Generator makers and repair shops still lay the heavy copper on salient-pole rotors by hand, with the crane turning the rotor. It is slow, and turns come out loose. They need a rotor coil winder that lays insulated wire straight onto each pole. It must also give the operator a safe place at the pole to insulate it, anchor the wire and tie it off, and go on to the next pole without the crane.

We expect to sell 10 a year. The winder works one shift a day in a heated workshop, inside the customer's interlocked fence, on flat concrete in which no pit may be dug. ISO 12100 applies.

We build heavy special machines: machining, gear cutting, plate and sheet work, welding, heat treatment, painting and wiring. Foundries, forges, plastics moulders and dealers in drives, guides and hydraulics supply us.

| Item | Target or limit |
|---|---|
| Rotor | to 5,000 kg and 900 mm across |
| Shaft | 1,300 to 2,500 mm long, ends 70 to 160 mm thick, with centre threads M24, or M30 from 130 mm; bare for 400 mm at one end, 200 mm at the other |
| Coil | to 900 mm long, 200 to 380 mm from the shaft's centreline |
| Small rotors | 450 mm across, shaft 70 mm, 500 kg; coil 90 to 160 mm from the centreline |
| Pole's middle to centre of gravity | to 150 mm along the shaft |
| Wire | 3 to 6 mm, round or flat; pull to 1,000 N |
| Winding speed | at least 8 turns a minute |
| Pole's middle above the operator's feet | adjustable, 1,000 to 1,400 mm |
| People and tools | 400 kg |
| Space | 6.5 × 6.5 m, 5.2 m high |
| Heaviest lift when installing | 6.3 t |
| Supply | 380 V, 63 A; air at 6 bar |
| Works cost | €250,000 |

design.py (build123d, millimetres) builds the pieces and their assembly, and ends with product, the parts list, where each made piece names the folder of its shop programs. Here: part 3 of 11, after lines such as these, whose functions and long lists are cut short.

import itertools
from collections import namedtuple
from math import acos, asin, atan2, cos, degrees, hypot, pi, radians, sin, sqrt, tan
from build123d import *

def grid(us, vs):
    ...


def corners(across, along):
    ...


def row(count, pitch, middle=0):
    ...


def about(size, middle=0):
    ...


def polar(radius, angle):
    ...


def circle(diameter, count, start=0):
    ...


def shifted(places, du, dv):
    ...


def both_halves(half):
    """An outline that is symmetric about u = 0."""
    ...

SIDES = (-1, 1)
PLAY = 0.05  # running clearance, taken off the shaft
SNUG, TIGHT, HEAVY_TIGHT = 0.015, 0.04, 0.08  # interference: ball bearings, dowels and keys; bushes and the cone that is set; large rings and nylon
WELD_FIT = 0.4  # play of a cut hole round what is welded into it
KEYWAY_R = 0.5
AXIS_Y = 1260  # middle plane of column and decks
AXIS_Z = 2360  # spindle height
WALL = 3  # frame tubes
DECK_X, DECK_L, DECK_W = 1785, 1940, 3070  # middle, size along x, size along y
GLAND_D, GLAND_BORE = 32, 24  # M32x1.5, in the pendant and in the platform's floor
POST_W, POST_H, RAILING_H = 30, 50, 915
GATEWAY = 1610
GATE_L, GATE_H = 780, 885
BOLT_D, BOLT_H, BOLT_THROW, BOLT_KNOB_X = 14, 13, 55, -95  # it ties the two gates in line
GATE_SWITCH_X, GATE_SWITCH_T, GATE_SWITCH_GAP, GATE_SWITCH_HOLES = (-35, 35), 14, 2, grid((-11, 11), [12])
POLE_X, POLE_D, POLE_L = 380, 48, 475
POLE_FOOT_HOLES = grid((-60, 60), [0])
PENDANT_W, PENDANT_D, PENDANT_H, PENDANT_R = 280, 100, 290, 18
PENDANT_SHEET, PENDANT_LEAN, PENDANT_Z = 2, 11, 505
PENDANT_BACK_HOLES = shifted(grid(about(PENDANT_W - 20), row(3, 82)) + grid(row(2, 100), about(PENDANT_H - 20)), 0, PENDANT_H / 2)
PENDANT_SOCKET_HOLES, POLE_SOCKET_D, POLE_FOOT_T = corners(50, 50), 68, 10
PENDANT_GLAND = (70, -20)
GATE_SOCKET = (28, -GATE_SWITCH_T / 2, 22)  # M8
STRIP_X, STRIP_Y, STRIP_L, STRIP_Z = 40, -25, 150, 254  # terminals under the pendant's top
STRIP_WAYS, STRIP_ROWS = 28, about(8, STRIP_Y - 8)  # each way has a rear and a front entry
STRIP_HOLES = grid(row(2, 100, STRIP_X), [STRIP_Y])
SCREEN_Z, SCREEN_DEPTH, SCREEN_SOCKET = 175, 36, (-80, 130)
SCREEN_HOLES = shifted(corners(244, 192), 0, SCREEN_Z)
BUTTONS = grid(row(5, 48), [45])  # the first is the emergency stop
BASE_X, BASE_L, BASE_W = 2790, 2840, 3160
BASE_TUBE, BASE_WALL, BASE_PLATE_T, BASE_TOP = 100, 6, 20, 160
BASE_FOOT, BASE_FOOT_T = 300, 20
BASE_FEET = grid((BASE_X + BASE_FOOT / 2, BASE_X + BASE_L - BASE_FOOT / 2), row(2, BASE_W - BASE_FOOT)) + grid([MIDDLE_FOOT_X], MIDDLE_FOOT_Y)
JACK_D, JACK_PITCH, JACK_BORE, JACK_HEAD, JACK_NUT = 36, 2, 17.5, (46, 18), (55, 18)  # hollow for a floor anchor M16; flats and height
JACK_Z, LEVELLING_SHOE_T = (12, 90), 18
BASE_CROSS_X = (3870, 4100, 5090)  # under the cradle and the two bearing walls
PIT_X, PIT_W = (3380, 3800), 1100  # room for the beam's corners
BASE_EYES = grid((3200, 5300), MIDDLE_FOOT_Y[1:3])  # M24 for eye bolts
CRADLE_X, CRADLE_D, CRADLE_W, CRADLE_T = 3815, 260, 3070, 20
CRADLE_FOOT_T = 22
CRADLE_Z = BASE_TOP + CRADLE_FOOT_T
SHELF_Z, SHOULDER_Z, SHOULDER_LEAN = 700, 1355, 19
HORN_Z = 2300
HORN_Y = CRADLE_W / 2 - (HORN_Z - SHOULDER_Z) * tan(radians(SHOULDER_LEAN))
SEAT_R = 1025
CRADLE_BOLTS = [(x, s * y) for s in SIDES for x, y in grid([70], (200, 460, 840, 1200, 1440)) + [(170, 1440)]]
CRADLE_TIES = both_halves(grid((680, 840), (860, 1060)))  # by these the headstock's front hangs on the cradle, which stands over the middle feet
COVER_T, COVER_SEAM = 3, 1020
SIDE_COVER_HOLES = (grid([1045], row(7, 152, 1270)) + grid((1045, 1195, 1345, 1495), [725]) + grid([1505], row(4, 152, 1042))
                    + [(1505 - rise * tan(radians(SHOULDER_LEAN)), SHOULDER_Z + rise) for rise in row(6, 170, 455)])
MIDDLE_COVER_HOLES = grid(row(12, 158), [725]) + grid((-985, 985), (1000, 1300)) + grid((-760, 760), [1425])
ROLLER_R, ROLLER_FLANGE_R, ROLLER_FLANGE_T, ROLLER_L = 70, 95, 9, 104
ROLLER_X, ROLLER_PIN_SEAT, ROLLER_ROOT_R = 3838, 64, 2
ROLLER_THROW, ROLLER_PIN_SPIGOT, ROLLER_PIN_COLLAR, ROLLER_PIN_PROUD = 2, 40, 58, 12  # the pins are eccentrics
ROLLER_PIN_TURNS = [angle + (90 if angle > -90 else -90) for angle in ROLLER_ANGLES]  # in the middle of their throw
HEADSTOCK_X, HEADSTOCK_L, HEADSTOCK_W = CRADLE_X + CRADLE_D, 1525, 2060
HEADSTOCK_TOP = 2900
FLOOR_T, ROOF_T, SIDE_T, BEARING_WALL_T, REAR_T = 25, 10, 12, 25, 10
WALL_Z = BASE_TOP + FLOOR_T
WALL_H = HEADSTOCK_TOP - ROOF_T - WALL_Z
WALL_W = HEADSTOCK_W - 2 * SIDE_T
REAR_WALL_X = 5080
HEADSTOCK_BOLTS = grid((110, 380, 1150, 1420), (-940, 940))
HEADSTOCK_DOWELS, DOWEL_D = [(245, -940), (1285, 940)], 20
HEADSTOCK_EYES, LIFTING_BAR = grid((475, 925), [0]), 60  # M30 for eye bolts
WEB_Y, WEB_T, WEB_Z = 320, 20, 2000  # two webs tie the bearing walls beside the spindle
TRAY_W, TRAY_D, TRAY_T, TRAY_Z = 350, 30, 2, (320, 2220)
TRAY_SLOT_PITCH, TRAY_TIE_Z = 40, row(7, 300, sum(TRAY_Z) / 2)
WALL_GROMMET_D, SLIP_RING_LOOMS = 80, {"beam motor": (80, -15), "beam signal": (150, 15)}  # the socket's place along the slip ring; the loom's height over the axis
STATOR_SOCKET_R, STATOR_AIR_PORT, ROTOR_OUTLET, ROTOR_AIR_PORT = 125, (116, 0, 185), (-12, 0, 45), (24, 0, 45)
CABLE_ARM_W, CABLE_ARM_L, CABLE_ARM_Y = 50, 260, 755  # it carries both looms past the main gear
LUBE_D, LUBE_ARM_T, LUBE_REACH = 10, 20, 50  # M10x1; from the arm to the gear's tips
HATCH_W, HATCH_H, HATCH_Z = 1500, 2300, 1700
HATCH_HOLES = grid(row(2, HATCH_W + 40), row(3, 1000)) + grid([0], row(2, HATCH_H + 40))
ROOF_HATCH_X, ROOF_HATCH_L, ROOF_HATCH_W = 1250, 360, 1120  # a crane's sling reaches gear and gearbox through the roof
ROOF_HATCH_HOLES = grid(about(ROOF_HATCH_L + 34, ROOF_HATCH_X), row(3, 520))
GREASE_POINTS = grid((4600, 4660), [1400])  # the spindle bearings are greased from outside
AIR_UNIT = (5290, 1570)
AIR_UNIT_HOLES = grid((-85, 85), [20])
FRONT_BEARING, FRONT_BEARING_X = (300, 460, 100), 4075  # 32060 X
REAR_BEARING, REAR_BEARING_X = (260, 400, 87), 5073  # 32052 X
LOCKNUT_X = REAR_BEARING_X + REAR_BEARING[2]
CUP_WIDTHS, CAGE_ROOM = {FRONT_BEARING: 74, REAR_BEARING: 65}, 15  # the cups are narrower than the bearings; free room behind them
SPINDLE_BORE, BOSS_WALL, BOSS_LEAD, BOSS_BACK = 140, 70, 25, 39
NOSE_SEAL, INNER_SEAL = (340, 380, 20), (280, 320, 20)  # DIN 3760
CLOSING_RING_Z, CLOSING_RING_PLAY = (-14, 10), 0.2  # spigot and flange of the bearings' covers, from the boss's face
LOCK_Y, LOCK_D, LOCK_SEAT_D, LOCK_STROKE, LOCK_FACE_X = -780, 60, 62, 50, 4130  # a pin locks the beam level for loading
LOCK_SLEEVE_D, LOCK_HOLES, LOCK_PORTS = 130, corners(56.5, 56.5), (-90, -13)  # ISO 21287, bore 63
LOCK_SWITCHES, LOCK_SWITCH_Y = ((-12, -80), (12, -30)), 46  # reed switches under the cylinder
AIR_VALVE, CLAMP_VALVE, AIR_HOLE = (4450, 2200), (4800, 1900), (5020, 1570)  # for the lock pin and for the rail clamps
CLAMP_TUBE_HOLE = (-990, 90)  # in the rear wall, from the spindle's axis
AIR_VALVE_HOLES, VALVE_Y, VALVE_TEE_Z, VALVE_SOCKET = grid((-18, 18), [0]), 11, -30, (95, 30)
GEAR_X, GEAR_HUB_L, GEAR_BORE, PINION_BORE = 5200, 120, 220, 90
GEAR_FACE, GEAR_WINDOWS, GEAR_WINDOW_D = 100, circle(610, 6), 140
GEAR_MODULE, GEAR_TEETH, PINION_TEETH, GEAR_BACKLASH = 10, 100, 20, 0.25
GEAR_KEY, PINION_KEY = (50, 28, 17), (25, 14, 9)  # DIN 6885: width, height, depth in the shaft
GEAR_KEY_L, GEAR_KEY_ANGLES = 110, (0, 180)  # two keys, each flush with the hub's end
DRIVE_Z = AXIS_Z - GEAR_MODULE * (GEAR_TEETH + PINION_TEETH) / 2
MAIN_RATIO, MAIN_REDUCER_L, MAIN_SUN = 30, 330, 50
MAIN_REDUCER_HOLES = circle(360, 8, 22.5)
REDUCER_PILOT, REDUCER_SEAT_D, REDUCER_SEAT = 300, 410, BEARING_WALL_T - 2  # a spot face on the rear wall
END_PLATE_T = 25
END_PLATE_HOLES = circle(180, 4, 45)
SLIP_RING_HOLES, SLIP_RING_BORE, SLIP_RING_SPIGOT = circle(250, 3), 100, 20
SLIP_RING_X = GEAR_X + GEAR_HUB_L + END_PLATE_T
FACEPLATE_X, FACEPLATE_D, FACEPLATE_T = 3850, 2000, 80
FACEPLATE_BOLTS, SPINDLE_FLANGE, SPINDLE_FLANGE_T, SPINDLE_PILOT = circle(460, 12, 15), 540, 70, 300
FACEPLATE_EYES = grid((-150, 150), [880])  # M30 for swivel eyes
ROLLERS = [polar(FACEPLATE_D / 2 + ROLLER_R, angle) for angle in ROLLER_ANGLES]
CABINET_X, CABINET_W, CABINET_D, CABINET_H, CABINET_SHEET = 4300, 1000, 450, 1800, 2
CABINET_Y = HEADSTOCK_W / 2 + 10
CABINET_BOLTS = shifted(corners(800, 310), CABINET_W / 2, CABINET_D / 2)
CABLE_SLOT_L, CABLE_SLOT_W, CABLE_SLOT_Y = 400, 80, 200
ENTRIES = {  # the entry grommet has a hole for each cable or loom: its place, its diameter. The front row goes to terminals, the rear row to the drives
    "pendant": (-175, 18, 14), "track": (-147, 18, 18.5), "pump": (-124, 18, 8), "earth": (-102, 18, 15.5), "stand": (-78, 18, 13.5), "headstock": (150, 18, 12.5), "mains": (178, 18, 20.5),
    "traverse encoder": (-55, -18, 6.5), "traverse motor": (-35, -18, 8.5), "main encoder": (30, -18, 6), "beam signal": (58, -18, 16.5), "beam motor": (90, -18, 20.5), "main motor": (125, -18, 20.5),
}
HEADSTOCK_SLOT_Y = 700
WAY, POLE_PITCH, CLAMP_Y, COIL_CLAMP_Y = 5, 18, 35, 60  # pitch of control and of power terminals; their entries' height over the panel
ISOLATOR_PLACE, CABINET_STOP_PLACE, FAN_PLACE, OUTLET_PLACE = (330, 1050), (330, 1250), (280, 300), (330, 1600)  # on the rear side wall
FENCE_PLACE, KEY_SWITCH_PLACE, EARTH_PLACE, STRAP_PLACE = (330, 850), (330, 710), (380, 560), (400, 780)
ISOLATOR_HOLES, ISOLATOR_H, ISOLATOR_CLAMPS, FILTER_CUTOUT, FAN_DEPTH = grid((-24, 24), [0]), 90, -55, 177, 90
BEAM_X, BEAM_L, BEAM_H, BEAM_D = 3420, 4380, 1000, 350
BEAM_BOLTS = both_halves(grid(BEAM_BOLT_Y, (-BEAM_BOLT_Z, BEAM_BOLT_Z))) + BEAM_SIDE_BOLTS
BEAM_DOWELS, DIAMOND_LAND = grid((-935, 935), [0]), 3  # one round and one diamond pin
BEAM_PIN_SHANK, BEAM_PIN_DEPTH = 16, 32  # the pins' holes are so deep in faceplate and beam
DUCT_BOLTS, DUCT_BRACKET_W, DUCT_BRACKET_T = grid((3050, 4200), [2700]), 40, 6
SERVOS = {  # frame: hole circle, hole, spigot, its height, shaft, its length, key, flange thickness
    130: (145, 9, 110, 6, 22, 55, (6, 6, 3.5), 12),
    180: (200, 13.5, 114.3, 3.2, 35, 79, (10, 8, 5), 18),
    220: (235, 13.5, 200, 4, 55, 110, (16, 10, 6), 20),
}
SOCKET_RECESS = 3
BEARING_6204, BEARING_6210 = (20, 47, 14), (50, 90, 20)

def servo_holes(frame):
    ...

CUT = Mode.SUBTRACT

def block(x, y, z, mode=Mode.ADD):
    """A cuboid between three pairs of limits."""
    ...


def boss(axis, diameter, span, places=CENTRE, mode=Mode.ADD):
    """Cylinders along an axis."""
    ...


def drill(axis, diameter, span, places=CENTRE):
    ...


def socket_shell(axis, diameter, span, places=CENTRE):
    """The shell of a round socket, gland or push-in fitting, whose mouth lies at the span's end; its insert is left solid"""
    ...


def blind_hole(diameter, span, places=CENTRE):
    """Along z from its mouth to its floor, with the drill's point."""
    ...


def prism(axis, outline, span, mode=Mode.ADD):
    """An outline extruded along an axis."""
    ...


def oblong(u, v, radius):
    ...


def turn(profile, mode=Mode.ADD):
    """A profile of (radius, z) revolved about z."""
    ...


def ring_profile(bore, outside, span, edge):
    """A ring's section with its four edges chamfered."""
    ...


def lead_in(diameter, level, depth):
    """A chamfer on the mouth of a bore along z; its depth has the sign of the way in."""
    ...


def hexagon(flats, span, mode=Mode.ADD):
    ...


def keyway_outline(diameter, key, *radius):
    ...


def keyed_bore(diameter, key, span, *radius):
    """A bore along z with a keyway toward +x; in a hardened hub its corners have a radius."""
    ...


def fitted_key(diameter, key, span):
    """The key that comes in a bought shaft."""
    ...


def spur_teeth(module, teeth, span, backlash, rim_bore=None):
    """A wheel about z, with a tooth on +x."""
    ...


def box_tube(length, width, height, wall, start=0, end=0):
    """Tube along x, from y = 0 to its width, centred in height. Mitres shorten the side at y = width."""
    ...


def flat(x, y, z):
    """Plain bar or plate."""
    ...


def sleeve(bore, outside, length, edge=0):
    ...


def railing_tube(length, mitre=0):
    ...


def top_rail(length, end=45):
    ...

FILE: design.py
def make_end_top_rail():
    with BuildPart() as rail:
        add(top_rail(DECK_L))
        drill("Z", 16, about(POST_W), shifted(POLE_FOOT_HOLES, DECK_L / 2 + POLE_X, POST_H / 2))
    return rail.part


def make_rail_sleeve():  # keeps the tube from being crushed
    return sleeve(9, 16, POST_W)


def make_return_rail():
    return top_rail((DECK_L - GATEWAY) / 2, 0)


def make_gate_stile():
    return railing_tube(GATE_H, 45)


def make_gate_rail():
    return railing_tube(GATE_L, 45)


def make_gate_bar():
    return railing_tube(GATE_H - 2 * POST_W)


GATE_STOP_T = 8
GATE_STOP_HOLES = [hole for x in GATE_SWITCH_X for hole in shifted(GATE_SWITCH_HOLES, x, 0)]


def make_gate_stop():
    with BuildPart() as stop:
        prism("Y", both_halves([(60, -40), (60, 60, 15)]), (0, GATE_STOP_T))
        drill("Y", 4, (0, GATE_STOP_T), GATE_STOP_HOLES)
    return stop.part


def make_gate_switch():
    """Behind the gate stop; it senses the shut gate's bottom rail above it."""
    top = RAILING_H - GATE_H - GATE_SWITCH_GAP
    with BuildPart() as switch:
        prism("Y", oblong(about(40), (top - 26, top), 3), (-GATE_SWITCH_T, 0))
        drill("Y", 4.5, (-GATE_SWITCH_T, 0), GATE_SWITCH_HOLES)
        socket_shell("X", 9, (0, GATE_SOCKET[0]), [GATE_SOCKET[1:]])
    return switch.part

def make_bolt_guide(length, play, slotted=False):
    """Barrel or keeper; its sole lies at y = 0, its mouth at x = 0."""
    with BuildPart() as guide:
        block((-length, 0), (0, 4), about(24))
        boss("X", 22, (-length, 0), [(BOLT_H, 0)])
        drill("X", BOLT_D + play, (-length, 0), [(BOLT_H, 0)])
        if slotted:
            block((BOLT_KNOB_X - 4, BOLT_KNOB_X + BOLT_THROW + 4), (BOLT_H, 2 * BOLT_H), about(8.2), CUT)
    return guide.part


def make_gate_bolt():
    with BuildPart() as bolt:
        boss("X", BOLT_D, (BOLT_KNOB_X - 30, 0), [(BOLT_H, 0)])
        chamfer(bolt.faces().sort_by(Axis.X)[-1].edges(), 3)
        boss("Y", 8, (BOLT_H, 34), [(BOLT_KNOB_X, 0)])
        boss("Y", 20, (34, 44), [(BOLT_KNOB_X, 0)])
    return bolt.part


# ---- Pendant; its face looks toward +y
def make_pole_foot():
    with BuildPart() as foot:
        with BuildSketch() as sole:
            RectangleRounded(145, POST_H, 10)
            Circle(POLE_SOCKET_D / 2)
            fillet(sole.vertices().sort_by_distance((0, 0, 0))[:4], 12)
        extrude(amount=POLE_FOOT_T)
        boss("Z", POLE_SOCKET_D, (0, 40))
        drill("Z", POLE_D + 0.2, (POLE_FOOT_T, 40))
        drill("Z", 9, (0, POLE_FOOT_T), POLE_FOOT_HOLES)
        drill("Y", 8, (0, POLE_SOCKET_D / 2), [(0, 26)])
    return foot.part


def make_pole():
    return sleeve(POLE_D - 6, POLE_D, POLE_L)


POLE_TOP = POLE_FOOT_T + POLE_L - PENDANT_Z


def socket_blank():
    with BuildPart() as blank:
        turn([(0, -60), (POLE_SOCKET_D / 2 - 1, -60), (POLE_SOCKET_D / 2, -59), (POLE_SOCKET_D / 2, -22, 3), (43, -22), (43, 9), (0, 9)])
        drill("Z", POLE_D + 0.2, (-60, POLE_TOP))
    return blank.part


def make_pendant_socket():
    with BuildPart() as socket:
        add(socket_blank())
        with Locations(Rot(PENDANT_LEAN, 0, 0)):
            block(about(100), about(100), (0, 30), CUT)
            drill("Z", 6, (-12, 0), PENDANT_SOCKET_HOLES)
        drill("Y", 8, (0, POLE_SOCKET_D / 2), [(0, -42)])
    return socket.part


def pendant_outline(inset):
    return oblong(about(PENDANT_W - 2 * inset), (inset, PENDANT_H - inset), max(PENDANT_R - inset, 5))


def make_pendant_shell():
    with BuildPart() as shell:
        prism("Y", pendant_outline(0), about(PENDANT_D))
        prism("Y", pendant_outline(PENDANT_SHEET), about(PENDANT_D), CUT)
        block(about(0.4), about(PENDANT_D), (0, PENDANT_SHEET), CUT)  # welded seam
        drill("Z", 6.6, (0, PENDANT_SHEET), PENDANT_SOCKET_HOLES)
        drill("Z", GLAND_D + 0.5, (0, PENDANT_SHEET), [PENDANT_GLAND])
        drill("Z", 4.5, (PENDANT_H - PENDANT_SHEET, PENDANT_H), STRIP_HOLES)
    return shell.part


def make_pendant_terminals():
    top, ways = PENDANT_H - PENDANT_SHEET, row(STRIP_WAYS, WAY, STRIP_X)
    with BuildPart() as strip:
        block(about(STRIP_L, STRIP_X), about(30, STRIP_Y), (STRIP_Z, top))
        drill("Z", 3, (STRIP_Z, STRIP_Z + 8), grid(ways, STRIP_ROWS))
        drill("Y", 3, about(8, STRIP_Y - 15), grid(ways, [STRIP_Z + 12]))  # release buttons
        drill("Z", 4, (top - 8, top), STRIP_HOLES)
    return strip.part


def make_pendant_front():
    with BuildPart() as front:
        prism("Y", pendant_outline(0), (0, PENDANT_SHEET))
        block(about(230), (0, PENDANT_SHEET), about(178, SCREEN_Z), CUT)
        drill("Y", 4.5, (0, PENDANT_SHEET), SCREEN_HOLES)
        drill("Y", 22.5, (0, PENDANT_SHEET), BUTTONS)  # 22 hole
    return front.part


def make_pendant_rim():
    with BuildPart() as rim:
        prism("Y", pendant_outline(PENDANT_SHEET + 0.1), (0, 4))
        prism("Y", pendant_outline(18), (0, 4), CUT)
        drill("Y", 4, (0, 4), PENDANT_BACK_HOLES)
    return rim.part


def make_pendant_back():
    with BuildPart() as back:
        prism("Y", pendant_outline(0), (-PENDANT_SHEET, 0))
        drill("Y", 4.5, (-PENDANT_SHEET, 0), PENDANT_BACK_HOLES)
    return back.part


def make_touch_screen():
    with BuildPart() as screen:
        prism("Y", oblong(about(260), about(208, SCREEN_Z), 6), (0, 9))
        block(about(228), (-SCREEN_DEPTH, 0), about(176, SCREEN_Z))
        block(about(21, SCREEN_SOCKET[0]), (-SCREEN_DEPTH, 7 - SCREEN_DEPTH), about(8, SCREEN_SOCKET[1]), CUT)  # header for supply and RS-485
        block(about(212), (8, 9), about(159, SCREEN_Z), CUT)
        drill("Y", 4, (0, 7.5), SCREEN_HOLES)
    return screen.part


def make_stop_button():  # 22 device
    with BuildPart() as button:
        turn([(0, -40), (11, -40), (11, 0), (15, 0), (15, 10), (9, 10), (9, 16), (20, 16), (20, 24), (14, 30), (0, 31)])
    return button.part


def make_push_button():  # 22 device
    with BuildPart() as button:
        turn([(0, -40), (11, -40), (11, 0), (14.5, 0), (14.5, 9), (11, 9), (11, 11), (0, 11)])
    return button.part


def make_key_switch():  # 22 device
    with BuildPart() as switch:
        turn([(0, -40), (11, -40), (11, 0), (15, 0), (15, 10), (10, 12), (10, 22), (0, 22)])
        block(about(2), about(9), (12, 22), CUT)
    return switch.part


def make_button_nut():
    return sleeve(22, 30, 6)


def make_gland():  # it is drawn shut on its loom
    r, bore = GLAND_D / 2, GLAND_BORE / 2
    with BuildPart() as gland:
        turn([(bore, -10), (r, -10), (r, 6), (r + 2, 6), (r + 2, 24), (r - 2, 30), (bore, 30)])
        hexagon(36, (0, 6))
        drill("Z", GLAND_BORE, (0, 6))
    return gland.part


def make_gland_nut():
    with BuildPart() as nut:
        hexagon(38, (0, 5))
        drill("Z", GLAND_D, (0, 5))
    return nut.part


# ---- Column base; y is counted from the spindle axis
def base_tube(length, mitre=0):
    return box_tube(length, BASE_TUBE, BASE_TUBE, BASE_WALL, mitre, mitre)


def make_base_side():
    return base_tube(BASE_L, 45)


def make_base_end():
    return base_tube(BASE_W, 45)


def make_base_cross():
    return base_tube(BASE_W - 2 * BASE_TUBE)


def make_base_stringer():
    return base_tube(BASE_CROSS_X[0] - BASE_X - 1.5 * BASE_TUBE)


def make_base_foot():
    with BuildPart() as foot:
        block(about(BASE_FOOT), about(BASE_FOOT), (-BASE_FOOT_T, 0))
        drill("Z", JACK_D, (-BASE_FOOT_T, 0))
    return foot.part


def make_levelling_shoe():
    bore, seat, top = JACK_BORE / 2, JACK_D / 2 + 1, LEVELLING_SHOE_T
    with BuildPart() as shoe:
        turn([(bore, 0), (80, 0), (80, top - 6), (74, top), (seat, top), (seat, JACK_Z[0]), (bore, JACK_Z[0])])
    return shoe.part


JACK_NECK = JACK_Z[1] - JACK_HEAD[1]
JACK_THREAD = (JACK_Z[0], JACK_NECK - 7)


def make_jack_screw():  # it levels the base; the anchor through it then holds both down
    r, tip = JACK_D / 2, JACK_Z[0]
    with BuildPart() as screw:
        turn([(0, tip), (r - 1.5, tip), (r, tip + 1.5), (r, JACK_THREAD[1]), (r - 1.5, JACK_NECK - 4), (r - 1.5, JACK_NECK), (0, JACK_NECK)])
        hexagon(JACK_HEAD[0], (JACK_NECK, JACK_Z[1]))
        drill("Z", JACK_BORE, JACK_Z)
    return screw.part


def make_jack_nut():  # ISO 4035 M36x2
    flats, height = JACK_NUT
    with BuildPart() as nut:
        hexagon(flats, (0, height))
        drill("Z", JACK_D, (0, height))
    return nut.part


def cable_slot(x, y):
    return oblong(about(CABLE_SLOT_L, x + CABINET_W / 2), about(CABLE_SLOT_W, y), 20)


def make_base_plate():
    through = (-BASE_PLATE_T, 0)
    with BuildPart() as plate:
        block((0, BASE_L), about(BASE_W), through)
        prism("Z", oblong([x - BASE_X for x in PIT_X], about(PIT_W), 40), through, CUT)
        drill("Z", 90, through, shifted(BASE_FEET, -BASE_X, 0))  # for the jack screws' spanner
        drill("Z", 16, through, shifted(CRADLE_BOLTS, CRADLE_X - BASE_X, 0))
        drill("Z", 20, through, shifted(HEADSTOCK_BOLTS, HEADSTOCK_X - BASE_X, 0))
        drill("Z", 24, through, shifted(BASE_EYES, -BASE_X, 0))
        drill("Z", DOWEL_D, through, shifted(HEADSTOCK_DOWELS, HEADSTOCK_X - BASE_X, 0))
        drill("Z", 12, through, shifted(CABINET_BOLTS, CABINET_X - BASE_X, CABINET_Y) + shifted(DUCT_BOLTS, -BASE_X, -AXIS_Y))
        for y in (CABINET_Y + CABLE_SLOT_Y, HEADSTOCK_SLOT_Y):
            prism("Z", cable_slot(CABINET_X - BASE_X, y), through, CUT)
    return plate.part


def make_wire_reel():
    with BuildPart() as reel:
        turn([(20, 0), (250, 0), (250, 15), (130, 15), (130, 285), (250, 285), (250, 300), (20, 300), (20, 285), (122, 285), (122, 15), (20, 15)])
    return reel.part


# ---- Cradle; z is counted from the floor
def cradle_outline(bottom):
    return [(CRADLE_W / 2, bottom), (CRADLE_W / 2, SHOULDER_Z), (HORN_Y, HORN_Z)]


ROLLER_CENTRES = shifted(ROLLERS, 0, AXIS_Z)
ROLLER_PINS = [shifted([centre], *polar(ROLLER_THROW, angle))[0] for centre, angle in zip(ROLLER_CENTRES, ROLLER_PIN_TURNS)]
COVER_HOLES = MIDDLE_COVER_HOLES + both_halves(SIDE_COVER_HOLES)


def make_cradle_foot():
    with BuildPart() as foot:
        block((0, CRADLE_D), about(CRADLE_W), (0, CRADLE_FOOT_T))
        drill("Z", 18, (0, CRADLE_FOOT_T), CRADLE_BOLTS)
    return foot.part


def make_cradle_back():
    with BuildPart() as plate:
        prism("X", both_halves(cradle_outline(CRADLE_Z)), (0, CRADLE_T))
        drill("X", 1900, (0, CRADLE_T), [(0, AXIS_Z)])
        drill("X", ROLLER_PIN_SPIGOT, (0, CRADLE_T), ROLLER_PINS)
        drill("X", 22, (0, CRADLE_T), CRADLE_TIES)
    return plate.part


def make_cradle_front():
    sill = SHELF_Z + 80
    with BuildPart() as plate:
        prism("X", both_halves(cradle_outline(SHELF_Z)), (0, CRADLE_T))
        drill("X", 2 * SEAT_R, (0, CRADLE_T), [(0, AXIS_Z)])
        prism("X", oblong(about(1800), (sill, sill + 360), 40), (0, CRADLE_T), CUT)  # the rollers' way in
        for side in SIDES:
            prism("X", oblong(about(360, side * 1275), (sill, sill + 560), 40), (0, CRADLE_T), CUT)
        drill("X", ROLLER_PIN_SEAT, (0, CRADLE_T), ROLLER_PINS)
        drill("X", 8, (0, CRADLE_T), COVER_HOLES)
    return plate.part


def make_cradle_side():
    back, top = CRADLE_D - CRADLE_T, SHOULDER_Z - CRADLE_T * sin(radians(SHOULDER_LEAN))
    with BuildPart() as plate:
        prism("Y", [(0, CRADLE_Z), (back, CRADLE_Z), (back, top), (CRADLE_T, top), (CRADLE_T, SHELF_Z), (0, SHELF_Z)], about(CRADLE_T))
    return plate.part


def make_cradle_shoulder():
    return flat(about(CRADLE_D - 2 * CRADLE_T), (-CRADLE_T, 0), (0, (HORN_Z - SHOULDER_Z) / cos(radians(SHOULDER_LEAN))))


def make_horn_cap():
    with BuildPart() as cap:
        block(about(CRADLE_D), (SEAT_R - HORN_Y, 0), (0, CRADLE_T))
        drill("Z", 24, (0, CRADLE_T), [(0, -60)])  # for an eye bolt
    return cap.part


def make_cradle_shelf():
    return flat((0, CRADLE_D - CRADLE_T), about(CRADLE_W - 2 * CRADLE_T), (-CRADLE_T, 0))


def make_cradle_rib():
    return flat((0, CRADLE_D - CRADLE_T), about(CRADLE_T), (0, SHELF_Z - CRADLE_T - CRADLE_Z))


def make_side_cover():
    with BuildPart() as cover:
        prism("X", cradle_outline(SHELF_Z) + [(COVER_SEAM, HORN_Z), (COVER_SEAM, SHELF_Z)], about(COVER_T))
        drill("X", 2 * SEAT_R, about(COVER_T), [(0, AXIS_Z)])
        drill("X", 9, about(COVER_T), SIDE_COVER_HOLES)
    return cover.part


def make_middle_cover():
    with BuildPart() as cover:
        block(about(COVER_T), about(2 * COVER_SEAM - 1), (SHELF_Z, AXIS_Z - 300))
        drill("X", 2 * SEAT_R, about(COVER_T), [(0, AXIS_Z)])
        drill("X", 68, about(COVER_T), ROLLER_PINS)
        drill("X", 9, about(COVER_T), MIDDLE_COVER_HOLES)
    return cover.part


def make_support_roller():
    seat, width = (BEARING_6210[1] - SNUG) / 2, BEARING_6210[2]
    half = [(40, width), (seat, width), (seat, 1), (seat + 1, 0), (ROLLER_FLANGE_R - 1, 0), (ROLLER_FLANGE_R, 1), (ROLLER_FLANGE_R, ROLLER_FLANGE_T), (ROLLER_R, ROLLER_FLANGE_T, ROLLER_ROOT_R)]
    with BuildPart() as roller:
        turn(half + [(r, ROLLER_L - z, *radius) for r, z, *radius in reversed(half)])
    return roller.part


ROLLER_PIN_AXIS, ROLLER_JOURNAL = [(ROLLER_THROW, 0)], (ROLLER_X - CRADLE_X, CRADLE_D - CRADLE_T - 1)


def make_roller_pin():
    """Its journal lies on z, its two seats beside it. It is turned until its roller bears on the faceplate; a bolt then draws it and the bearings' inner rings against the cradle's back."""
    journal, (start, end), tip = (BEARING_6210[0] - 0.02) / 2, ROLLER_JOURNAL, CRADLE_D - 1
    seat, spigot = (ROLLER_PIN_SEAT - PLAY) / 2, (ROLLER_PIN_SPIGOT - PLAY) / 2
    with BuildPart() as seats:
        turn([(0, -ROLLER_PIN_PROUD), (seat - 2, -ROLLER_PIN_PROUD), (seat, 2 - ROLLER_PIN_PROUD), (seat, CRADLE_T), (0, CRADLE_T)])
        turn([(0, end), (spigot, end), (spigot, tip - 2), (spigot - 2, tip), (0, tip)])
    with BuildPart() as pin:
        turn([(0, CRADLE_T), (ROLLER_PIN_COLLAR / 2, CRADLE_T), (ROLLER_PIN_COLLAR / 2, start), (journal, start), (journal, end - 3), (journal - 1, end), (0, end)])
        with Locations(ROLLER_PIN_AXIS):
            add(seats.part)
        drill("Z", 12, (-ROLLER_PIN_PROUD, 14), ROLLER_PIN_AXIS)  # a bolt and jam nut turn it, or pull it
        drill("Z", 12, (tip - 24, tip), ROLLER_PIN_AXIS)
    return pin.part


def make_middle_spacer():
    return sleeve(50.2, 60, ROLLER_L - 2 * BEARING_6210[2])


def make_rear_spacer():
    return sleeve(50.2, 60, HEADSTOCK_X - CRADLE_T - ROLLER_X - ROLLER_L)


# ---- Headstock
def make_headstock_floor():
    with BuildPart() as plate:
        block((0, HEADSTOCK_L), about(HEADSTOCK_W), (0, FLOOR_T))
        for bay in ((130, 900), (1130, 1420)):
            prism("Z", oblong(bay, about(1720), 50), (0, FLOOR_T), CUT)
        drill("Z", 22, (0, FLOOR_T), HEADSTOCK_BOLTS)
        drill("Z", DOWEL_D, (0, FLOOR_T), HEADSTOCK_DOWELS)
    return plate.part


def make_front_wall():
    with BuildPart() as wall:
        block((0, BEARING_WALL_T), about(WALL_W), (0, WALL_H))
        drill("X", FRONT_BEARING[1] + 2 * BOSS_WALL + WELD_FIT, (0, BEARING_WALL_T), [(0, AXIS_Z - WALL_Z)])
        prism("X", oblong(about(1200), (250, 1400), 150), (0, BEARING_WALL_T), CUT)  # a spanner reaches the roller pins' bolts
        drill("X", 20, (0, BEARING_WALL_T), shifted(CRADLE_TIES, 0, -WALL_Z))
        drill("X", LOCK_SLEEVE_D + WELD_FIT, (0, BEARING_WALL_T), [(LOCK_Y, AXIS_Z - WALL_Z)])
    return wall.part


def make_rear_wall():
    with BuildPart() as wall:
        block((0, BEARING_WALL_T), about(WALL_W), (0, WALL_H))
        drill("X", REAR_BEARING[1] + 2 * BOSS_WALL + WELD_FIT, (0, BEARING_WALL_T), [(0, AXIS_Z - WALL_Z)])
        drill("X", REDUCER_PILOT, (0, BEARING_WALL_T), [(0, DRIVE_Z - WALL_Z)])
        drill("X", REDUCER_SEAT_D, (REDUCER_SEAT, BEARING_WALL_T), [(0, DRIVE_Z - WALL_Z)])
        drill("X", 16, (0, BEARING_WALL_T), shifted(MAIN_REDUCER_HOLES, 0, DRIVE_Z - WALL_Z))
        prism("X", oblong(about(1100), (250, 1150), 150), (0, BEARING_WALL_T), CUT)  # manhole
        drill("X", WALL_GROMMET_D, (0, BEARING_WALL_T), [(HEADSTOCK_SLOT_Y, AXIS_Z - WALL_Z)])
        drill("X", 14, (0, BEARING_WALL_T), shifted([CLAMP_TUBE_HOLE], 0, AXIS_Z - WALL_Z))
    return wall.part


def make_bearing_web():
    """It takes the thrust of the two taper bearings; a hand reaches their grease unions through it."""
    bay, top = (BEARING_WALL_T, REAR_WALL_X - HEADSTOCK_X), HEADSTOCK_TOP - ROOF_T
    with BuildPart() as web:
        block(bay, about(WEB_T), (WEB_Z, top))
        chamfer(web.edges().filter_by(Axis.Y).group_by(Axis.Z)[-1], 20)  # clears the roof's seams
        prism("Y", oblong(about(640, sum(bay) / 2), about(300, AXIS_Z + 240), 100), about(WEB_T), CUT)
    return web.part


def make_cable_tray():
    """An upright channel with slots for cable ties; its face lies at y = 0."""
    half, t = TRAY_W / 2, TRAY_T
    with BuildPart() as tray:
        prism("Z", both_halves([(half, 0, 2 * t), (half, TRAY_D), (half - t, TRAY_D), (half - t, t, t)]), TRAY_Z)
        with Locations([(x, 0, z) for x, z in grid(row(6, TRAY_SLOT_PITCH), TRAY_TIE_Z)]):
            block(about(6), (0, t), about(20), CUT)
    return tray.part


def make_wall_grommet():
    with BuildPart() as grommet:
        boss("X", WALL_GROMMET_D - 0.2, (0, BEARING_WALL_T))
        boss("X", WALL_GROMMET_D + 20, (BEARING_WALL_T, BEARING_WALL_T + 5))
        for loom, (_, z) in SLIP_RING_LOOMS.items():
            drill("X", ENTRIES[loom][2], (0, BEARING_WALL_T + 5), [(0, z)])
    return grommet.part


def make_cable_arm():
    return box_tube(CABLE_ARM_L, CABLE_ARM_W, CABLE_ARM_W, WALL)


def make_lubricator_arm():
    """Along x from the rear wall; z looks at the main gear."""
    with BuildPart() as arm:
        block((REAR_WALL_X + BEARING_WALL_T - GEAR_X - GEAR_HUB_L / 2, 25), about(40), (-LUBE_ARM_T, 0))
        drill("Z", LUBE_D, (-LUBE_ARM_T, 0))
    return arm.part


def make_lubricator():
    with BuildPart() as cartridge:
        turn([(2.5, 20), (2.5, -9), (LUBE_D / 2, -9), (LUBE_D / 2, 8), (12, 8), (36, 28), (36, 85), (38, 85), (38, 115, 8), (0, 115), (0, 20)])
        hexagon(17, (0, 8))
        drill("Z", 5, (0, 8))
    return cartridge.part


def make_grease_brush():
    tip = LUBE_REACH - PLAY
    with BuildPart() as brush:
        boss("Z", LUBE_D, (-9, 0))
        hexagon(17, (0, 12))
        block(about(GEAR_FACE), about(30), (12, 28))
        block(about(GEAR_FACE - 6), about(22), (28, tip))  # bristles
        drill("Z", 5, (-9, tip))
    return brush.part


def make_headstock_side():
    with BuildPart() as wall:
        block((0, HEADSTOCK_L), about(SIDE_T), (0, WALL_H))
        drill("Y", 6, about(SIDE_T), shifted(AIR_UNIT_HOLES, AIR_UNIT[0] - HEADSTOCK_X, AIR_UNIT[1] - WALL_Z))
        for x, z in (AIR_VALVE, CLAMP_VALVE):
            drill("Y", 4, about(SIDE_T), shifted(AIR_VALVE_HOLES, x - HEADSTOCK_X, z - WALL_Z))
        drill("Y", 14, about(SIDE_T), shifted([AIR_HOLE], -HEADSTOCK_X, -WALL_Z))
        drill("Y", 8, about(SIDE_T), shifted(GREASE_POINTS, -HEADSTOCK_X, -WALL_Z))
    return wall.part


TORQUE_ARM_X = SLIP_RING_X + 218
TORQUE_ARM_HOLES = grid([0], (-12, 12))


def make_headstock_roof():
    with BuildPart() as roof:
        block((0, HEADSTOCK_L), about(HEADSTOCK_W), (-ROOF_T, 0))
        drill("Z", 9, (-ROOF_T, 0), shifted(TORQUE_ARM_HOLES, TORQUE_ARM_X - HEADSTOCK_X, 0))
        drill("Z", 33, (-ROOF_T, 0), HEADSTOCK_EYES)
        prism("Z", oblong(about(ROOF_HATCH_L, ROOF_HATCH_X), about(ROOF_HATCH_W), 30), (-ROOF_T, 0), CUT)
        drill("Z", 8, (-ROOF_T, 0), ROOF_HATCH_HOLES)
    return roof.part


def make_roof_cover():
    with BuildPart() as cover:
        prism("Z", oblong(about(ROOF_HATCH_L + 64, ROOF_HATCH_X), about(ROOF_HATCH_W + 64), 10), (0, COVER_T))
        drill("Z", 9, (0, COVER_T), ROOF_HATCH_HOLES)
    return cover.part


def make_lifting_bar():
    """It ties the two bearing walls under the roof. From below, its threads take the eye of a chain hoist over the main servo."""
    with BuildPart() as bar:
        block((BEARING_WALL_T, REAR_WALL_X - HEADSTOCK_X), about(LIFTING_BAR), (-LIFTING_BAR, 0))
        drill("Z", 30, (-LIFTING_BAR, 0), HEADSTOCK_EYES)
    return bar.part


def make_hatch_frame():
    with BuildPart() as frame:
        block((-REAR_T, 0), about(WALL_W), (0, WALL_H))
        prism("X", oblong(about(HATCH_W), about(HATCH_H, HATCH_Z - WALL_Z), 30), (-REAR_T, 0), CUT)
        drill("X", 8, (-REAR_T, 0), shifted(HATCH_HOLES, 0, HATCH_Z - WALL_Z))
    return frame.part


def make_hatch_cover():
    with BuildPart() as cover:
        prism("X", oblong(about(HATCH_W + 70), about(HATCH_H + 70), 10), (0, COVER_T))
        drill("X", 9, (0, COVER_T), HATCH_HOLES)
        drill("X", 20, (0, COVER_T), grid(about(1200), [HATCH_H / 2 - 40]))  # for the crane's hooks
        with Locations([(0, y, z) for y, z in grid(row(3, 340), row(6, 30, -900) + row(6, 30, 1000))]):
            block((0, COVER_T), about(300), about(8), CUT)  # vents
    return cover.part


def grease_hole(size):
    return [(0, size[1] / 2 - 24)]


def closing_ring_holes(size):
    return circle(size[1] + 110, 6)


def bearing_boss(size):
    """The seat opens toward -z, with room for a seal behind it; the bearing stands on z = 0.
    Both bosses are welded in with stock, and are bored in line after the headstock's stress relief."""
    seat, outside, shoulder, width = (size[1] - HEAVY_TIGHT) / 2, size[1] / 2 + BOSS_WALL, size[1] / 2 - 15, size[2]
    seal, back = (INNER_SEAL[1] - HEAVY_TIGHT) / 2, width + BOSS_BACK
    with BuildPart() as ring:
        turn([(seat + 3, -BOSS_LEAD), (outside - 3, -BOSS_LEAD), (outside, 3 - BOSS_LEAD), (outside, back - 3), (outside - 3, back), (seal + 1.5, back), (seal, back - 3), (seal, back - INNER_SEAL[2]),
              (seal - 4, back - INNER_SEAL[2]), (seal - 4, width + CAGE_ROOM), (shoulder, width + CAGE_ROOM), (shoulder, width), (seat, width), (seat, 3 - BOSS_LEAD)])
        drill("Z", 8, (width + CAGE_ROOM, back), grease_hole(size))  # grease goes through to the room behind the rollers
        drill("Z", 8, (-BOSS_LEAD, 20 - BOSS_LEAD), closing_ring_holes(size))
    return ring.part


def make_front_boss():
    return bearing_boss(FRONT_BEARING)


def make_rear_boss():
    return bearing_boss(REAR_BEARING)


def closing_ring(size, inside):
    """A cover whose flange is screwed to the boss's face; its spigot centres it and ends 11 short of the bearing."""
    spigot, rim, (low, top) = (size[1] - CLOSING_RING_PLAY) / 2, size[1] / 2 + BOSS_WALL - 3, CLOSING_RING_Z
    with BuildPart() as ring:
        turn([(spigot - 1, low), (spigot, low + 2), (spigot, 0), (rim, 0), (rim, top - 1), (rim - 1, top)] + inside)
        drill("Z", 9, (0, top), closing_ring_holes(size))
    return ring.part


NOSE_SEAL_Z = CLOSING_RING_Z[1] - NOSE_SEAL[2]


def make_seal_ring():
    """Its screws lie outside the spindle's flange. The seal is split, and is changed in the gap behind that flange."""
    seat, (low, top) = (NOSE_SEAL[1] - HEAVY_TIGHT) / 2, CLOSING_RING_Z
    return closing_ring(FRONT_BEARING, [(seat + 1, top), (seat, top - 2), (seat, NOSE_SEAL_Z), (seat - 6, NOSE_SEAL_Z), (seat - 6, low)])


def make_gap_ring():  # a grease-filled gap round the locknut
    return closing_ring(REAR_BEARING, grid([(LOCKNUT[1] + 1) / 2], CLOSING_RING_Z[::-1]))


def make_shaft_seal(size):  # its sprung lip is drawn as the shaft spreads it
    shaft, seat, width = size[0] / 2, size[1] / 2, size[2]
    with BuildPart() as seal:
        turn([(seat, 0), (seat, width), (shaft + 4, width), (shaft + PLAY, 5), (shaft + 6, 3), (shaft + 8, width - 4), (seat - 4, width - 4), (seat - 4, 0)])
    return seal.part


def make_grease_nipple():  # DIN 71412 M8
    with BuildPart() as nipple:
        turn([(0, -6), (4, -6), (4, 4), (2.2, 7), (3.2, 9), (1.5, 11), (0, 11)])
        hexagon(9, (0, 4))
        drill("Z", 2, (-6, 11))
    return nipple.part


UNION_L = 22


def make_grease_union():  # M8, for a tube of 6
    with BuildPart() as union:
        boss("Z", 8, (-5.5, UNION_L))
        hexagon(12, (0, 5))
        hexagon(12, (10, UNION_L))
        drill("Z", 3, (-6, UNION_L))
    return union.part

LOCK_REACH = LOCK_FACE_X - FACEPLATE_X - FACEPLATE_T


def make_lock_sleeve():
    """Along z from the cylinder's face toward the faceplate."""
    with BuildPart() as guide:
        add(sleeve(LOCK_D, LOCK_SLEEVE_D, LOCK_REACH - 12, 2))
        drill("Z", 6, (0, 16), LOCK_HOLES)
        drill("X", 6, (0, LOCK_SLEEVE_D), [(0, 8)])  # vents the room behind the pin
    return guide.part


def make_lock_pin():
    r, tip = (LOCK_D - 2 * PLAY) / 2, LOCK_REACH - 10
    with BuildPart() as pin:
        turn([(0, 12), (r - 2, 12), (r, 14), (r, tip - 12), (r - 4, tip), (0, tip)])
        drill("Z", 12, (12, 40))
        blind_hole(6, (tip, tip - 8), circle(32, 2))  # for a pin spanner
    return pin.part


def make_lock_cylinder():
    with BuildPart() as case:
        prism("Z", oblong(about(77), about(77), 8), (-100, 0))
        drill("Z", 63, (-85, LOCK_STROKE - 70))
        drill("Z", 16 + 2 * PLAY, (-30, 0))
        drill("Z", 6.6, (-100, 0), LOCK_HOLES)
        boss("X", 14, (-55, -38), grid([0], LOCK_PORTS))  # G1/8 push-in fittings
        for x, z in LOCK_SWITCHES:
            block(about(7, x), (38, LOCK_SWITCH_Y), about(28, z))
        drill("Z", 30, (LOCK_PORTS[0] - 4, LOCK_PORTS[1] + 4))
        drill("X", 6, (-55, 0), grid([0], LOCK_PORTS))
    return case.part


def make_lock_rod():
    with BuildPart() as rod:
        turn([(0, -85), (31.5 - PLAY, -85), (31.5 - PLAY, -70), (8, -70), (8, 12), (6, 12), (6, 34), (0, 34)])
    return rod.part


def make_air_valve():
    """The wall lies at y = 0."""
    with BuildPart() as valve:
        block(about(70), (0, 22), about(36))
        block((35, 85), (0, 22), (-18, 45))  # coil
        socket_shell("X", 14, (85, VALVE_SOCKET[0]), [(VALVE_Y, VALVE_SOCKET[1])])
        socket_shell("Z", 13, (0, 36), grid((-9, 9), [VALVE_Y]))
        boss("Z", 12, (VALVE_TEE_Z, 0), [(0, VALVE_Y)])
        for side in SIDES:  # a push-in tee; the last valve's spare arm is plugged
            socket_shell("X", 13, (0, side * 22), [(VALVE_Y, VALVE_TEE_Z)])
        drill("Y", 4.5, (0, 22), AIR_VALVE_HOLES)
    return valve.part


SPINDLE_X = FACEPLATE_X + FACEPLATE_T
LOCKNUT, LOCKNUT_PITCH = (250, 320, 32), 4  # the sizes of HM 50 T
SPINDLE_STATIONS = [x - SPINDLE_X for x in (FRONT_BEARING_X, REAR_BEARING_X, LOCKNUT_X, GEAR_X)]
SPINDLE_END = SPINDLE_STATIONS[-1] + GEAR_HUB_L - 2


def make_spindle():
    front, rear, nut, gear = SPINDLE_STATIONS
    end, behind = SPINDLE_END, front + FRONT_BEARING[2]
    bore, pilot, flange, nose, front_seat, body, rear_seat, screw, gear_seat = (d / 2 for d in (
        SPINDLE_BORE, SPINDLE_PILOT - 2 * PLAY, SPINDLE_FLANGE, NOSE_SEAL[0], FRONT_BEARING[0] + HEAVY_TIGHT, INNER_SEAL[0], REAR_BEARING[0] + TIGHT, LOCKNUT[0], GEAR_BORE - PLAY))
    with BuildPart() as spindle:
        turn([(bore, -15), (bore + 3, -18), (pilot - 2, -18), (pilot, -16), (pilot, 0, 1.5), (flange - 2, 0), (flange, 2), (flange, SPINDLE_FLANGE_T - 2), (flange - 2, SPINDLE_FLANGE_T),
              (nose, SPINDLE_FLANGE_T, 25), (nose, front - 3), (nose - 1.5, front), (front_seat, front, 3), (front_seat, behind + 1), (front_seat - 1.5, behind + 5), (body, behind + 5, 6),
              (body, rear - 14), (body - 4, rear - 4), (rear_seat, rear - 4, 3), (rear_seat, nut - 14), (rear_seat - 1, nut - 11),
              (screw - 3, nut - 11, 1.5), (screw - 3, nut - 3), (screw, nut), (screw, gear - 3), (screw - 3, gear),
              (gear_seat, gear, 2), (gear_seat, end - 4), (gear_seat - 2, end), (bore + 1, end), (bore, end - 1)])
        drill("Z", 24, (0, SPINDLE_FLANGE_T), FACEPLATE_BOLTS)
        drill("Z", 16, (end - 36, end), END_PLATE_HOLES)
        for side in SIDES:
            prism("X", key_outline(), (side * (GEAR_BORE / 2 - GEAR_KEY[2]), side * GEAR_BORE), CUT)
    return spindle.part


def key_outline(run_out=30):
    """Round at its inner end; the keyway runs out of the spindle's end, where the end plate shuts the key in."""
    half, end = GEAR_KEY[0] / 2, SPINDLE_STATIONS[-1] + GEAR_HUB_L - 0.2
    return both_halves([(half, end - GEAR_KEY_L, half - 1), (half, end + run_out)])


def make_gear_key():  # DIN 6885 AB
    with BuildPart() as key:
        prism("X", key_outline(0), (0, GEAR_KEY[1]))
    return key.part


def make_main_gear():
    edge = (GEAR_HUB_L - GEAR_FACE) / 2
    half = [(GEAR_BORE / 2, 3), (GEAR_BORE / 2 + 3, 0), (172, 0), (175, 3), (175, 40, 15), (440, 40, 15), (440, edge), (460, edge)]
    with BuildPart() as gear:
        turn(half + [(r, GEAR_HUB_L - z, *radius) for r, z, *radius in reversed(half)])
        drill("Z", GEAR_WINDOW_D, (0, GEAR_HUB_L), GEAR_WINDOWS)  # they also take a sling
        keyed_bore(GEAR_BORE, GEAR_KEY, (0, GEAR_HUB_L))
        prism("Z", [(-u, -v) for u, v in keyway_outline(GEAR_BORE, GEAR_KEY)], (0, GEAR_HUB_L), CUT)
        spur_teeth(GEAR_MODULE, GEAR_TEETH, (edge, edge + GEAR_FACE), GEAR_BACKLASH, 900)
    return gear.part


def make_main_pinion():
    with BuildPart() as pinion:
        spur_teeth(GEAR_MODULE, PINION_TEETH, (0, GEAR_HUB_L), GEAR_BACKLASH)
        keyed_bore(PINION_BORE, PINION_KEY, (0, GEAR_HUB_L), KEYWAY_R)
        lead_in(PINION_BORE, 0, 2)
        lead_in(PINION_BORE, GEAR_HUB_L, -2)
    return pinion.part


def make_pinion_washer():
    """Its spigot centres it in the pinion, short of the shaft's end."""
    spigot = PINION_BORE / 2 - 0.1
    with BuildPart() as washer:
        turn([(11, -4), (spigot - 0.5, -4), (spigot, -3.5), (spigot, 0), (59, 0), (60, 1), (60, 11), (59, 12), (12, 12), (11, 11)])
    return washer.part


def make_end_plate():
    """It clamps the gear. One spigot centres it in the spindle's bore, the other centres the slip ring."""
    pilot, spigot, bore, top = (SPINDLE_BORE - PLAY) / 2, (SLIP_RING_BORE - PLAY) / 2, 42, END_PLATE_T + SLIP_RING_SPIGOT
    with BuildPart() as plate:
        turn([(bore, -5), (bore + 3, -8), (pilot - 1, -8), (pilot, -7), (pilot, 0), (139, 0), (140, 1), (140, END_PLATE_T - 1), (139, END_PLATE_T),
              (spigot, END_PLATE_T), (spigot, top - 1), (spigot - 1, top), (bore + 3, top), (bore, top - 3)])
        drill("Z", 17.5, (0, END_PLATE_T), END_PLATE_HOLES)
        drill("Z", 26, (8.5, END_PLATE_T), END_PLATE_HOLES)
        drill("Z", 10, (0, END_PLATE_T), [(-v, u) for u, v in SLIP_RING_HOLES])
    return plate.part


MAIN_SHOULDER = GEAR_X - REAR_WALL_X - REDUCER_SEAT
MAIN_SHAFT_END = MAIN_SHOULDER + GEAR_HUB_L - 4.2


def make_main_reducer():
    """Its flange seats at z = 0; the motor's face lies at the far end."""
    with BuildPart() as case:
        turn([(45.05, 5 - MAIN_REDUCER_L), (100, 5 - MAIN_REDUCER_L), (100, -MAIN_REDUCER_L), (145, -MAIN_REDUCER_L), (145, -25), (149.98, -25), (149.98, 0), (200, 0), (200, 25),
              (110, 25), (100, 85), (52.55, 85), (52.55, 40), (80.05, 40), (80.05, -190), (45.05, -190)])
        drill("Z", 17.5, (0, 25), MAIN_REDUCER_HOLES)
        drill("Z", 12, (-MAIN_REDUCER_L, 30 - MAIN_REDUCER_L), servo_holes(220))
    return case.part


def make_main_output():
    end = MAIN_SHAFT_END
    with BuildPart() as shaft:
        turn([(0, PLAY - 190), (80, PLAY - 190), (80, 40 - PLAY), (52.5, 40 - PLAY), (52.5, MAIN_SHOULDER), (45, MAIN_SHOULDER), (45, end), (0, end)])
        fitted_key(90, PINION_KEY, (MAIN_SHOULDER + 8, end - 8))
        drill("Z", 20, (end - 42, end))
        drill("Z", MAIN_SUN + 0.4, (-190, MAIN_SUN - 190))
    return shaft.part


def input_sleeve(frame, outside, end, sun=None):
    """A gearbox's input, counted from the motor's face; a sun wheel reaches into the planet carrier."""
    shaft, length, key = SERVOS[frame][4:7]
    with BuildPart() as hub:
        boss("Z", outside, (10, end))
        if sun:
            boss("Z", sun, (end, end + sun))
        keyed_bore(shaft, key, (10, length + 2))
    return hub.part


def make_main_input():
    return input_sleeve(220, 90, MAIN_REDUCER_L - 191, MAIN_SUN)


def make_slip_ring_rotor():
    with BuildPart() as rotor:
        turn([(SLIP_RING_BORE / 2, 0), (140, 0), (140, 12), (80, 12), (80, 40), (70, 40), (70, 195), (78, 195), (78, 203), (SLIP_RING_BORE / 2, 203)])
        boss("Z", SLIP_RING_BORE + 2, (65, 70))  # a plate in the bore bears the leads' gland and the air's outlet
        socket_shell("Z", 46, (65, ROTOR_OUTLET[2]), [ROTOR_OUTLET[:2]])
        socket_shell("Z", 12, (65, ROTOR_AIR_PORT[2]), [ROTOR_AIR_PORT[:2]])
        drill("Z", 11, (0, 12), SLIP_RING_HOLES)
    return rotor.part


STATOR_PIN_R, STATOR_PIN_D = 95, 20


def make_slip_ring_stator():
    with BuildPart() as stator:
        turn([(70 + PLAY, 40 + PLAY), (110, 40 + PLAY), (110, 205), (79, 205), (79, 195 - PLAY), (70 + PLAY, 195 - PLAY)])
        boss("Z", STATOR_PIN_D, (205, 222), [(STATOR_PIN_R, 0)])  # anti-rotation pin
        socket_shell("X", 12, (100, STATOR_AIR_PORT[0]), [STATOR_AIR_PORT[1:]])
        for z, _ in SLIP_RING_LOOMS.values():  # bases of two heavy-duty plugs
            block(about(82), (-STATOR_SOCKET_R, -95), about(48, z))
            block(about(64), (-STATOR_SOCKET_R, SOCKET_RECESS - STATOR_SOCKET_R), about(34, z), CUT)
    return stator.part


def make_torque_arm():
    """Its fork only keeps the slip ring's stator from turning; the stator floats on its own bearings."""
    top, slot = HEADSTOCK_TOP - ROOF_T - AXIS_Z, STATOR_PIN_D + 0.4
    with BuildPart() as arm:
        block(about(20), about(50), (STATOR_PIN_R - STATOR_PIN_D, top))
        prism("X", oblong(about(slot), (0, STATOR_PIN_R + STATOR_PIN_D), 8), about(20), CUT)
        drill("Z", 8, (top - 22, top), TORQUE_ARM_HOLES)
    return arm.part


def make_faceplate():
    with BuildPart() as disc:
        turn(ring_profile(SPINDLE_BORE, FACEPLATE_D, (0, FACEPLATE_T), 2))
        drill("Z", SPINDLE_PILOT, (FACEPLATE_T - 20, FACEPLATE_T))
        lead_in(SPINDLE_PILOT, FACEPLATE_T, -2)
        drill("Z", 26, (0, FACEPLATE_T), FACEPLATE_BOLTS)
        drill("Z", 40, (0, 26), FACEPLATE_BOLTS)
        drill("Z", 24, (0, 48), BEAM_BOLTS)
        drill("Z", BEAM_PIN_SHANK, (0, BEAM_PIN_DEPTH), BEAM_DOWELS)
        drill("Z", 30, (FACEPLATE_T - 45, FACEPLATE_T), FACEPLATE_EYES)
        drill("Z", LOCK_SEAT_D, (FACEPLATE_T - 45, FACEPLATE_T), grid((-LOCK_Y, LOCK_Y), [0]))
    return disc.part


def make_faceplate_cover():
    with BuildPart() as cover:
        boss("Z", FACEPLATE_D - 4, (-1.5, 0))
        block(about(FACEPLATE_D), (-FACEPLATE_D / 2, BEAM_H / 2 - 30), (-1.5, 0), CUT)
    return cover.part


def make_air_unit():
    """Filter, regulator and oiler; the wall lies at y = 0."""
    with BuildPart() as unit:
        block(about(190), (-4, 0), about(56))
        prism("Z", oblong(about(150), (-84, -4), 10), about(56))
        boss("Z", 48, (0, 105), [(-38, -50)])  # regulator knob
        boss("Z", 26, (0, 55), [(38, -50)])  # sight dome
        boss("Z", 50, (-120, 0), grid((-38, 38), [-50]))  # bowls
        boss("Z", 16, (-138, 0), grid((-38, 38), [-50]))
        boss("Y", 44, (-108, -80), [(-38, 0)])  # gauge
        socket_shell("X", 14, (-75, -92), [(-44, 0)])  # push-in 8
        boss("X", 26, (75, 115), [(-44, 0)])  # sleeve valve: it shuts off and vents
        boss("X", 12, (115, 138), [(-44, 0)])  # plug for the site's air coupling
        drill("Y", 6.6, (-4, 0), AIR_UNIT_HOLES)
    return unit.part


# ---- Cabinet
CABINET_FLOOR_T = 6
CABINET_FRONT = CABINET_D - CABINET_SHEET
PANEL_HOLES = shifted(corners(800, 1650), CABINET_W / 2, CABINET_H / 2)
PANEL_STAND, PANEL_T = 20, 5


def make_cabinet_floor():
    with BuildPart() as plate:
        block((0, CABINET_W), (0, CABINET_FRONT), (0, CABINET_FLOOR_T))
        drill("Z", 13.5, (0, CABINET_FLOOR_T), CABINET_BOLTS)
        prism("Z", cable_slot(0, CABLE_SLOT_Y), (0, CABINET_FLOOR_T), CUT)
    return plate.part


def make_cabinet_shell():
    t, half = CABINET_SHEET, CABINET_W / 2
    with BuildPart() as shell:
        prism("Z", both_halves([(half, 0, 2 * t), (half, CABINET_FRONT), (half - t, CABINET_FRONT), (half - t, t, t)]), (CABINET_FLOOR_T, CABINET_H - t))
        drill("X", 22.5, (half - t, half), [ISOLATOR_PLACE, CABINET_STOP_PLACE, FENCE_PLACE, KEY_SWITCH_PLACE])
        drill("X", 4.5, (half - t, half), shifted(ISOLATOR_HOLES, *ISOLATOR_PLACE))
        for y, z in (FAN_PLACE, OUTLET_PLACE):
            block((half - t, half), about(FILTER_CUTOUT, y), about(FILTER_CUTOUT, z), CUT)
    return shell.part


def make_cabinet_roof():
    return flat((0, CABINET_W), (0, CABINET_FRONT), (-CABINET_SHEET, 0))
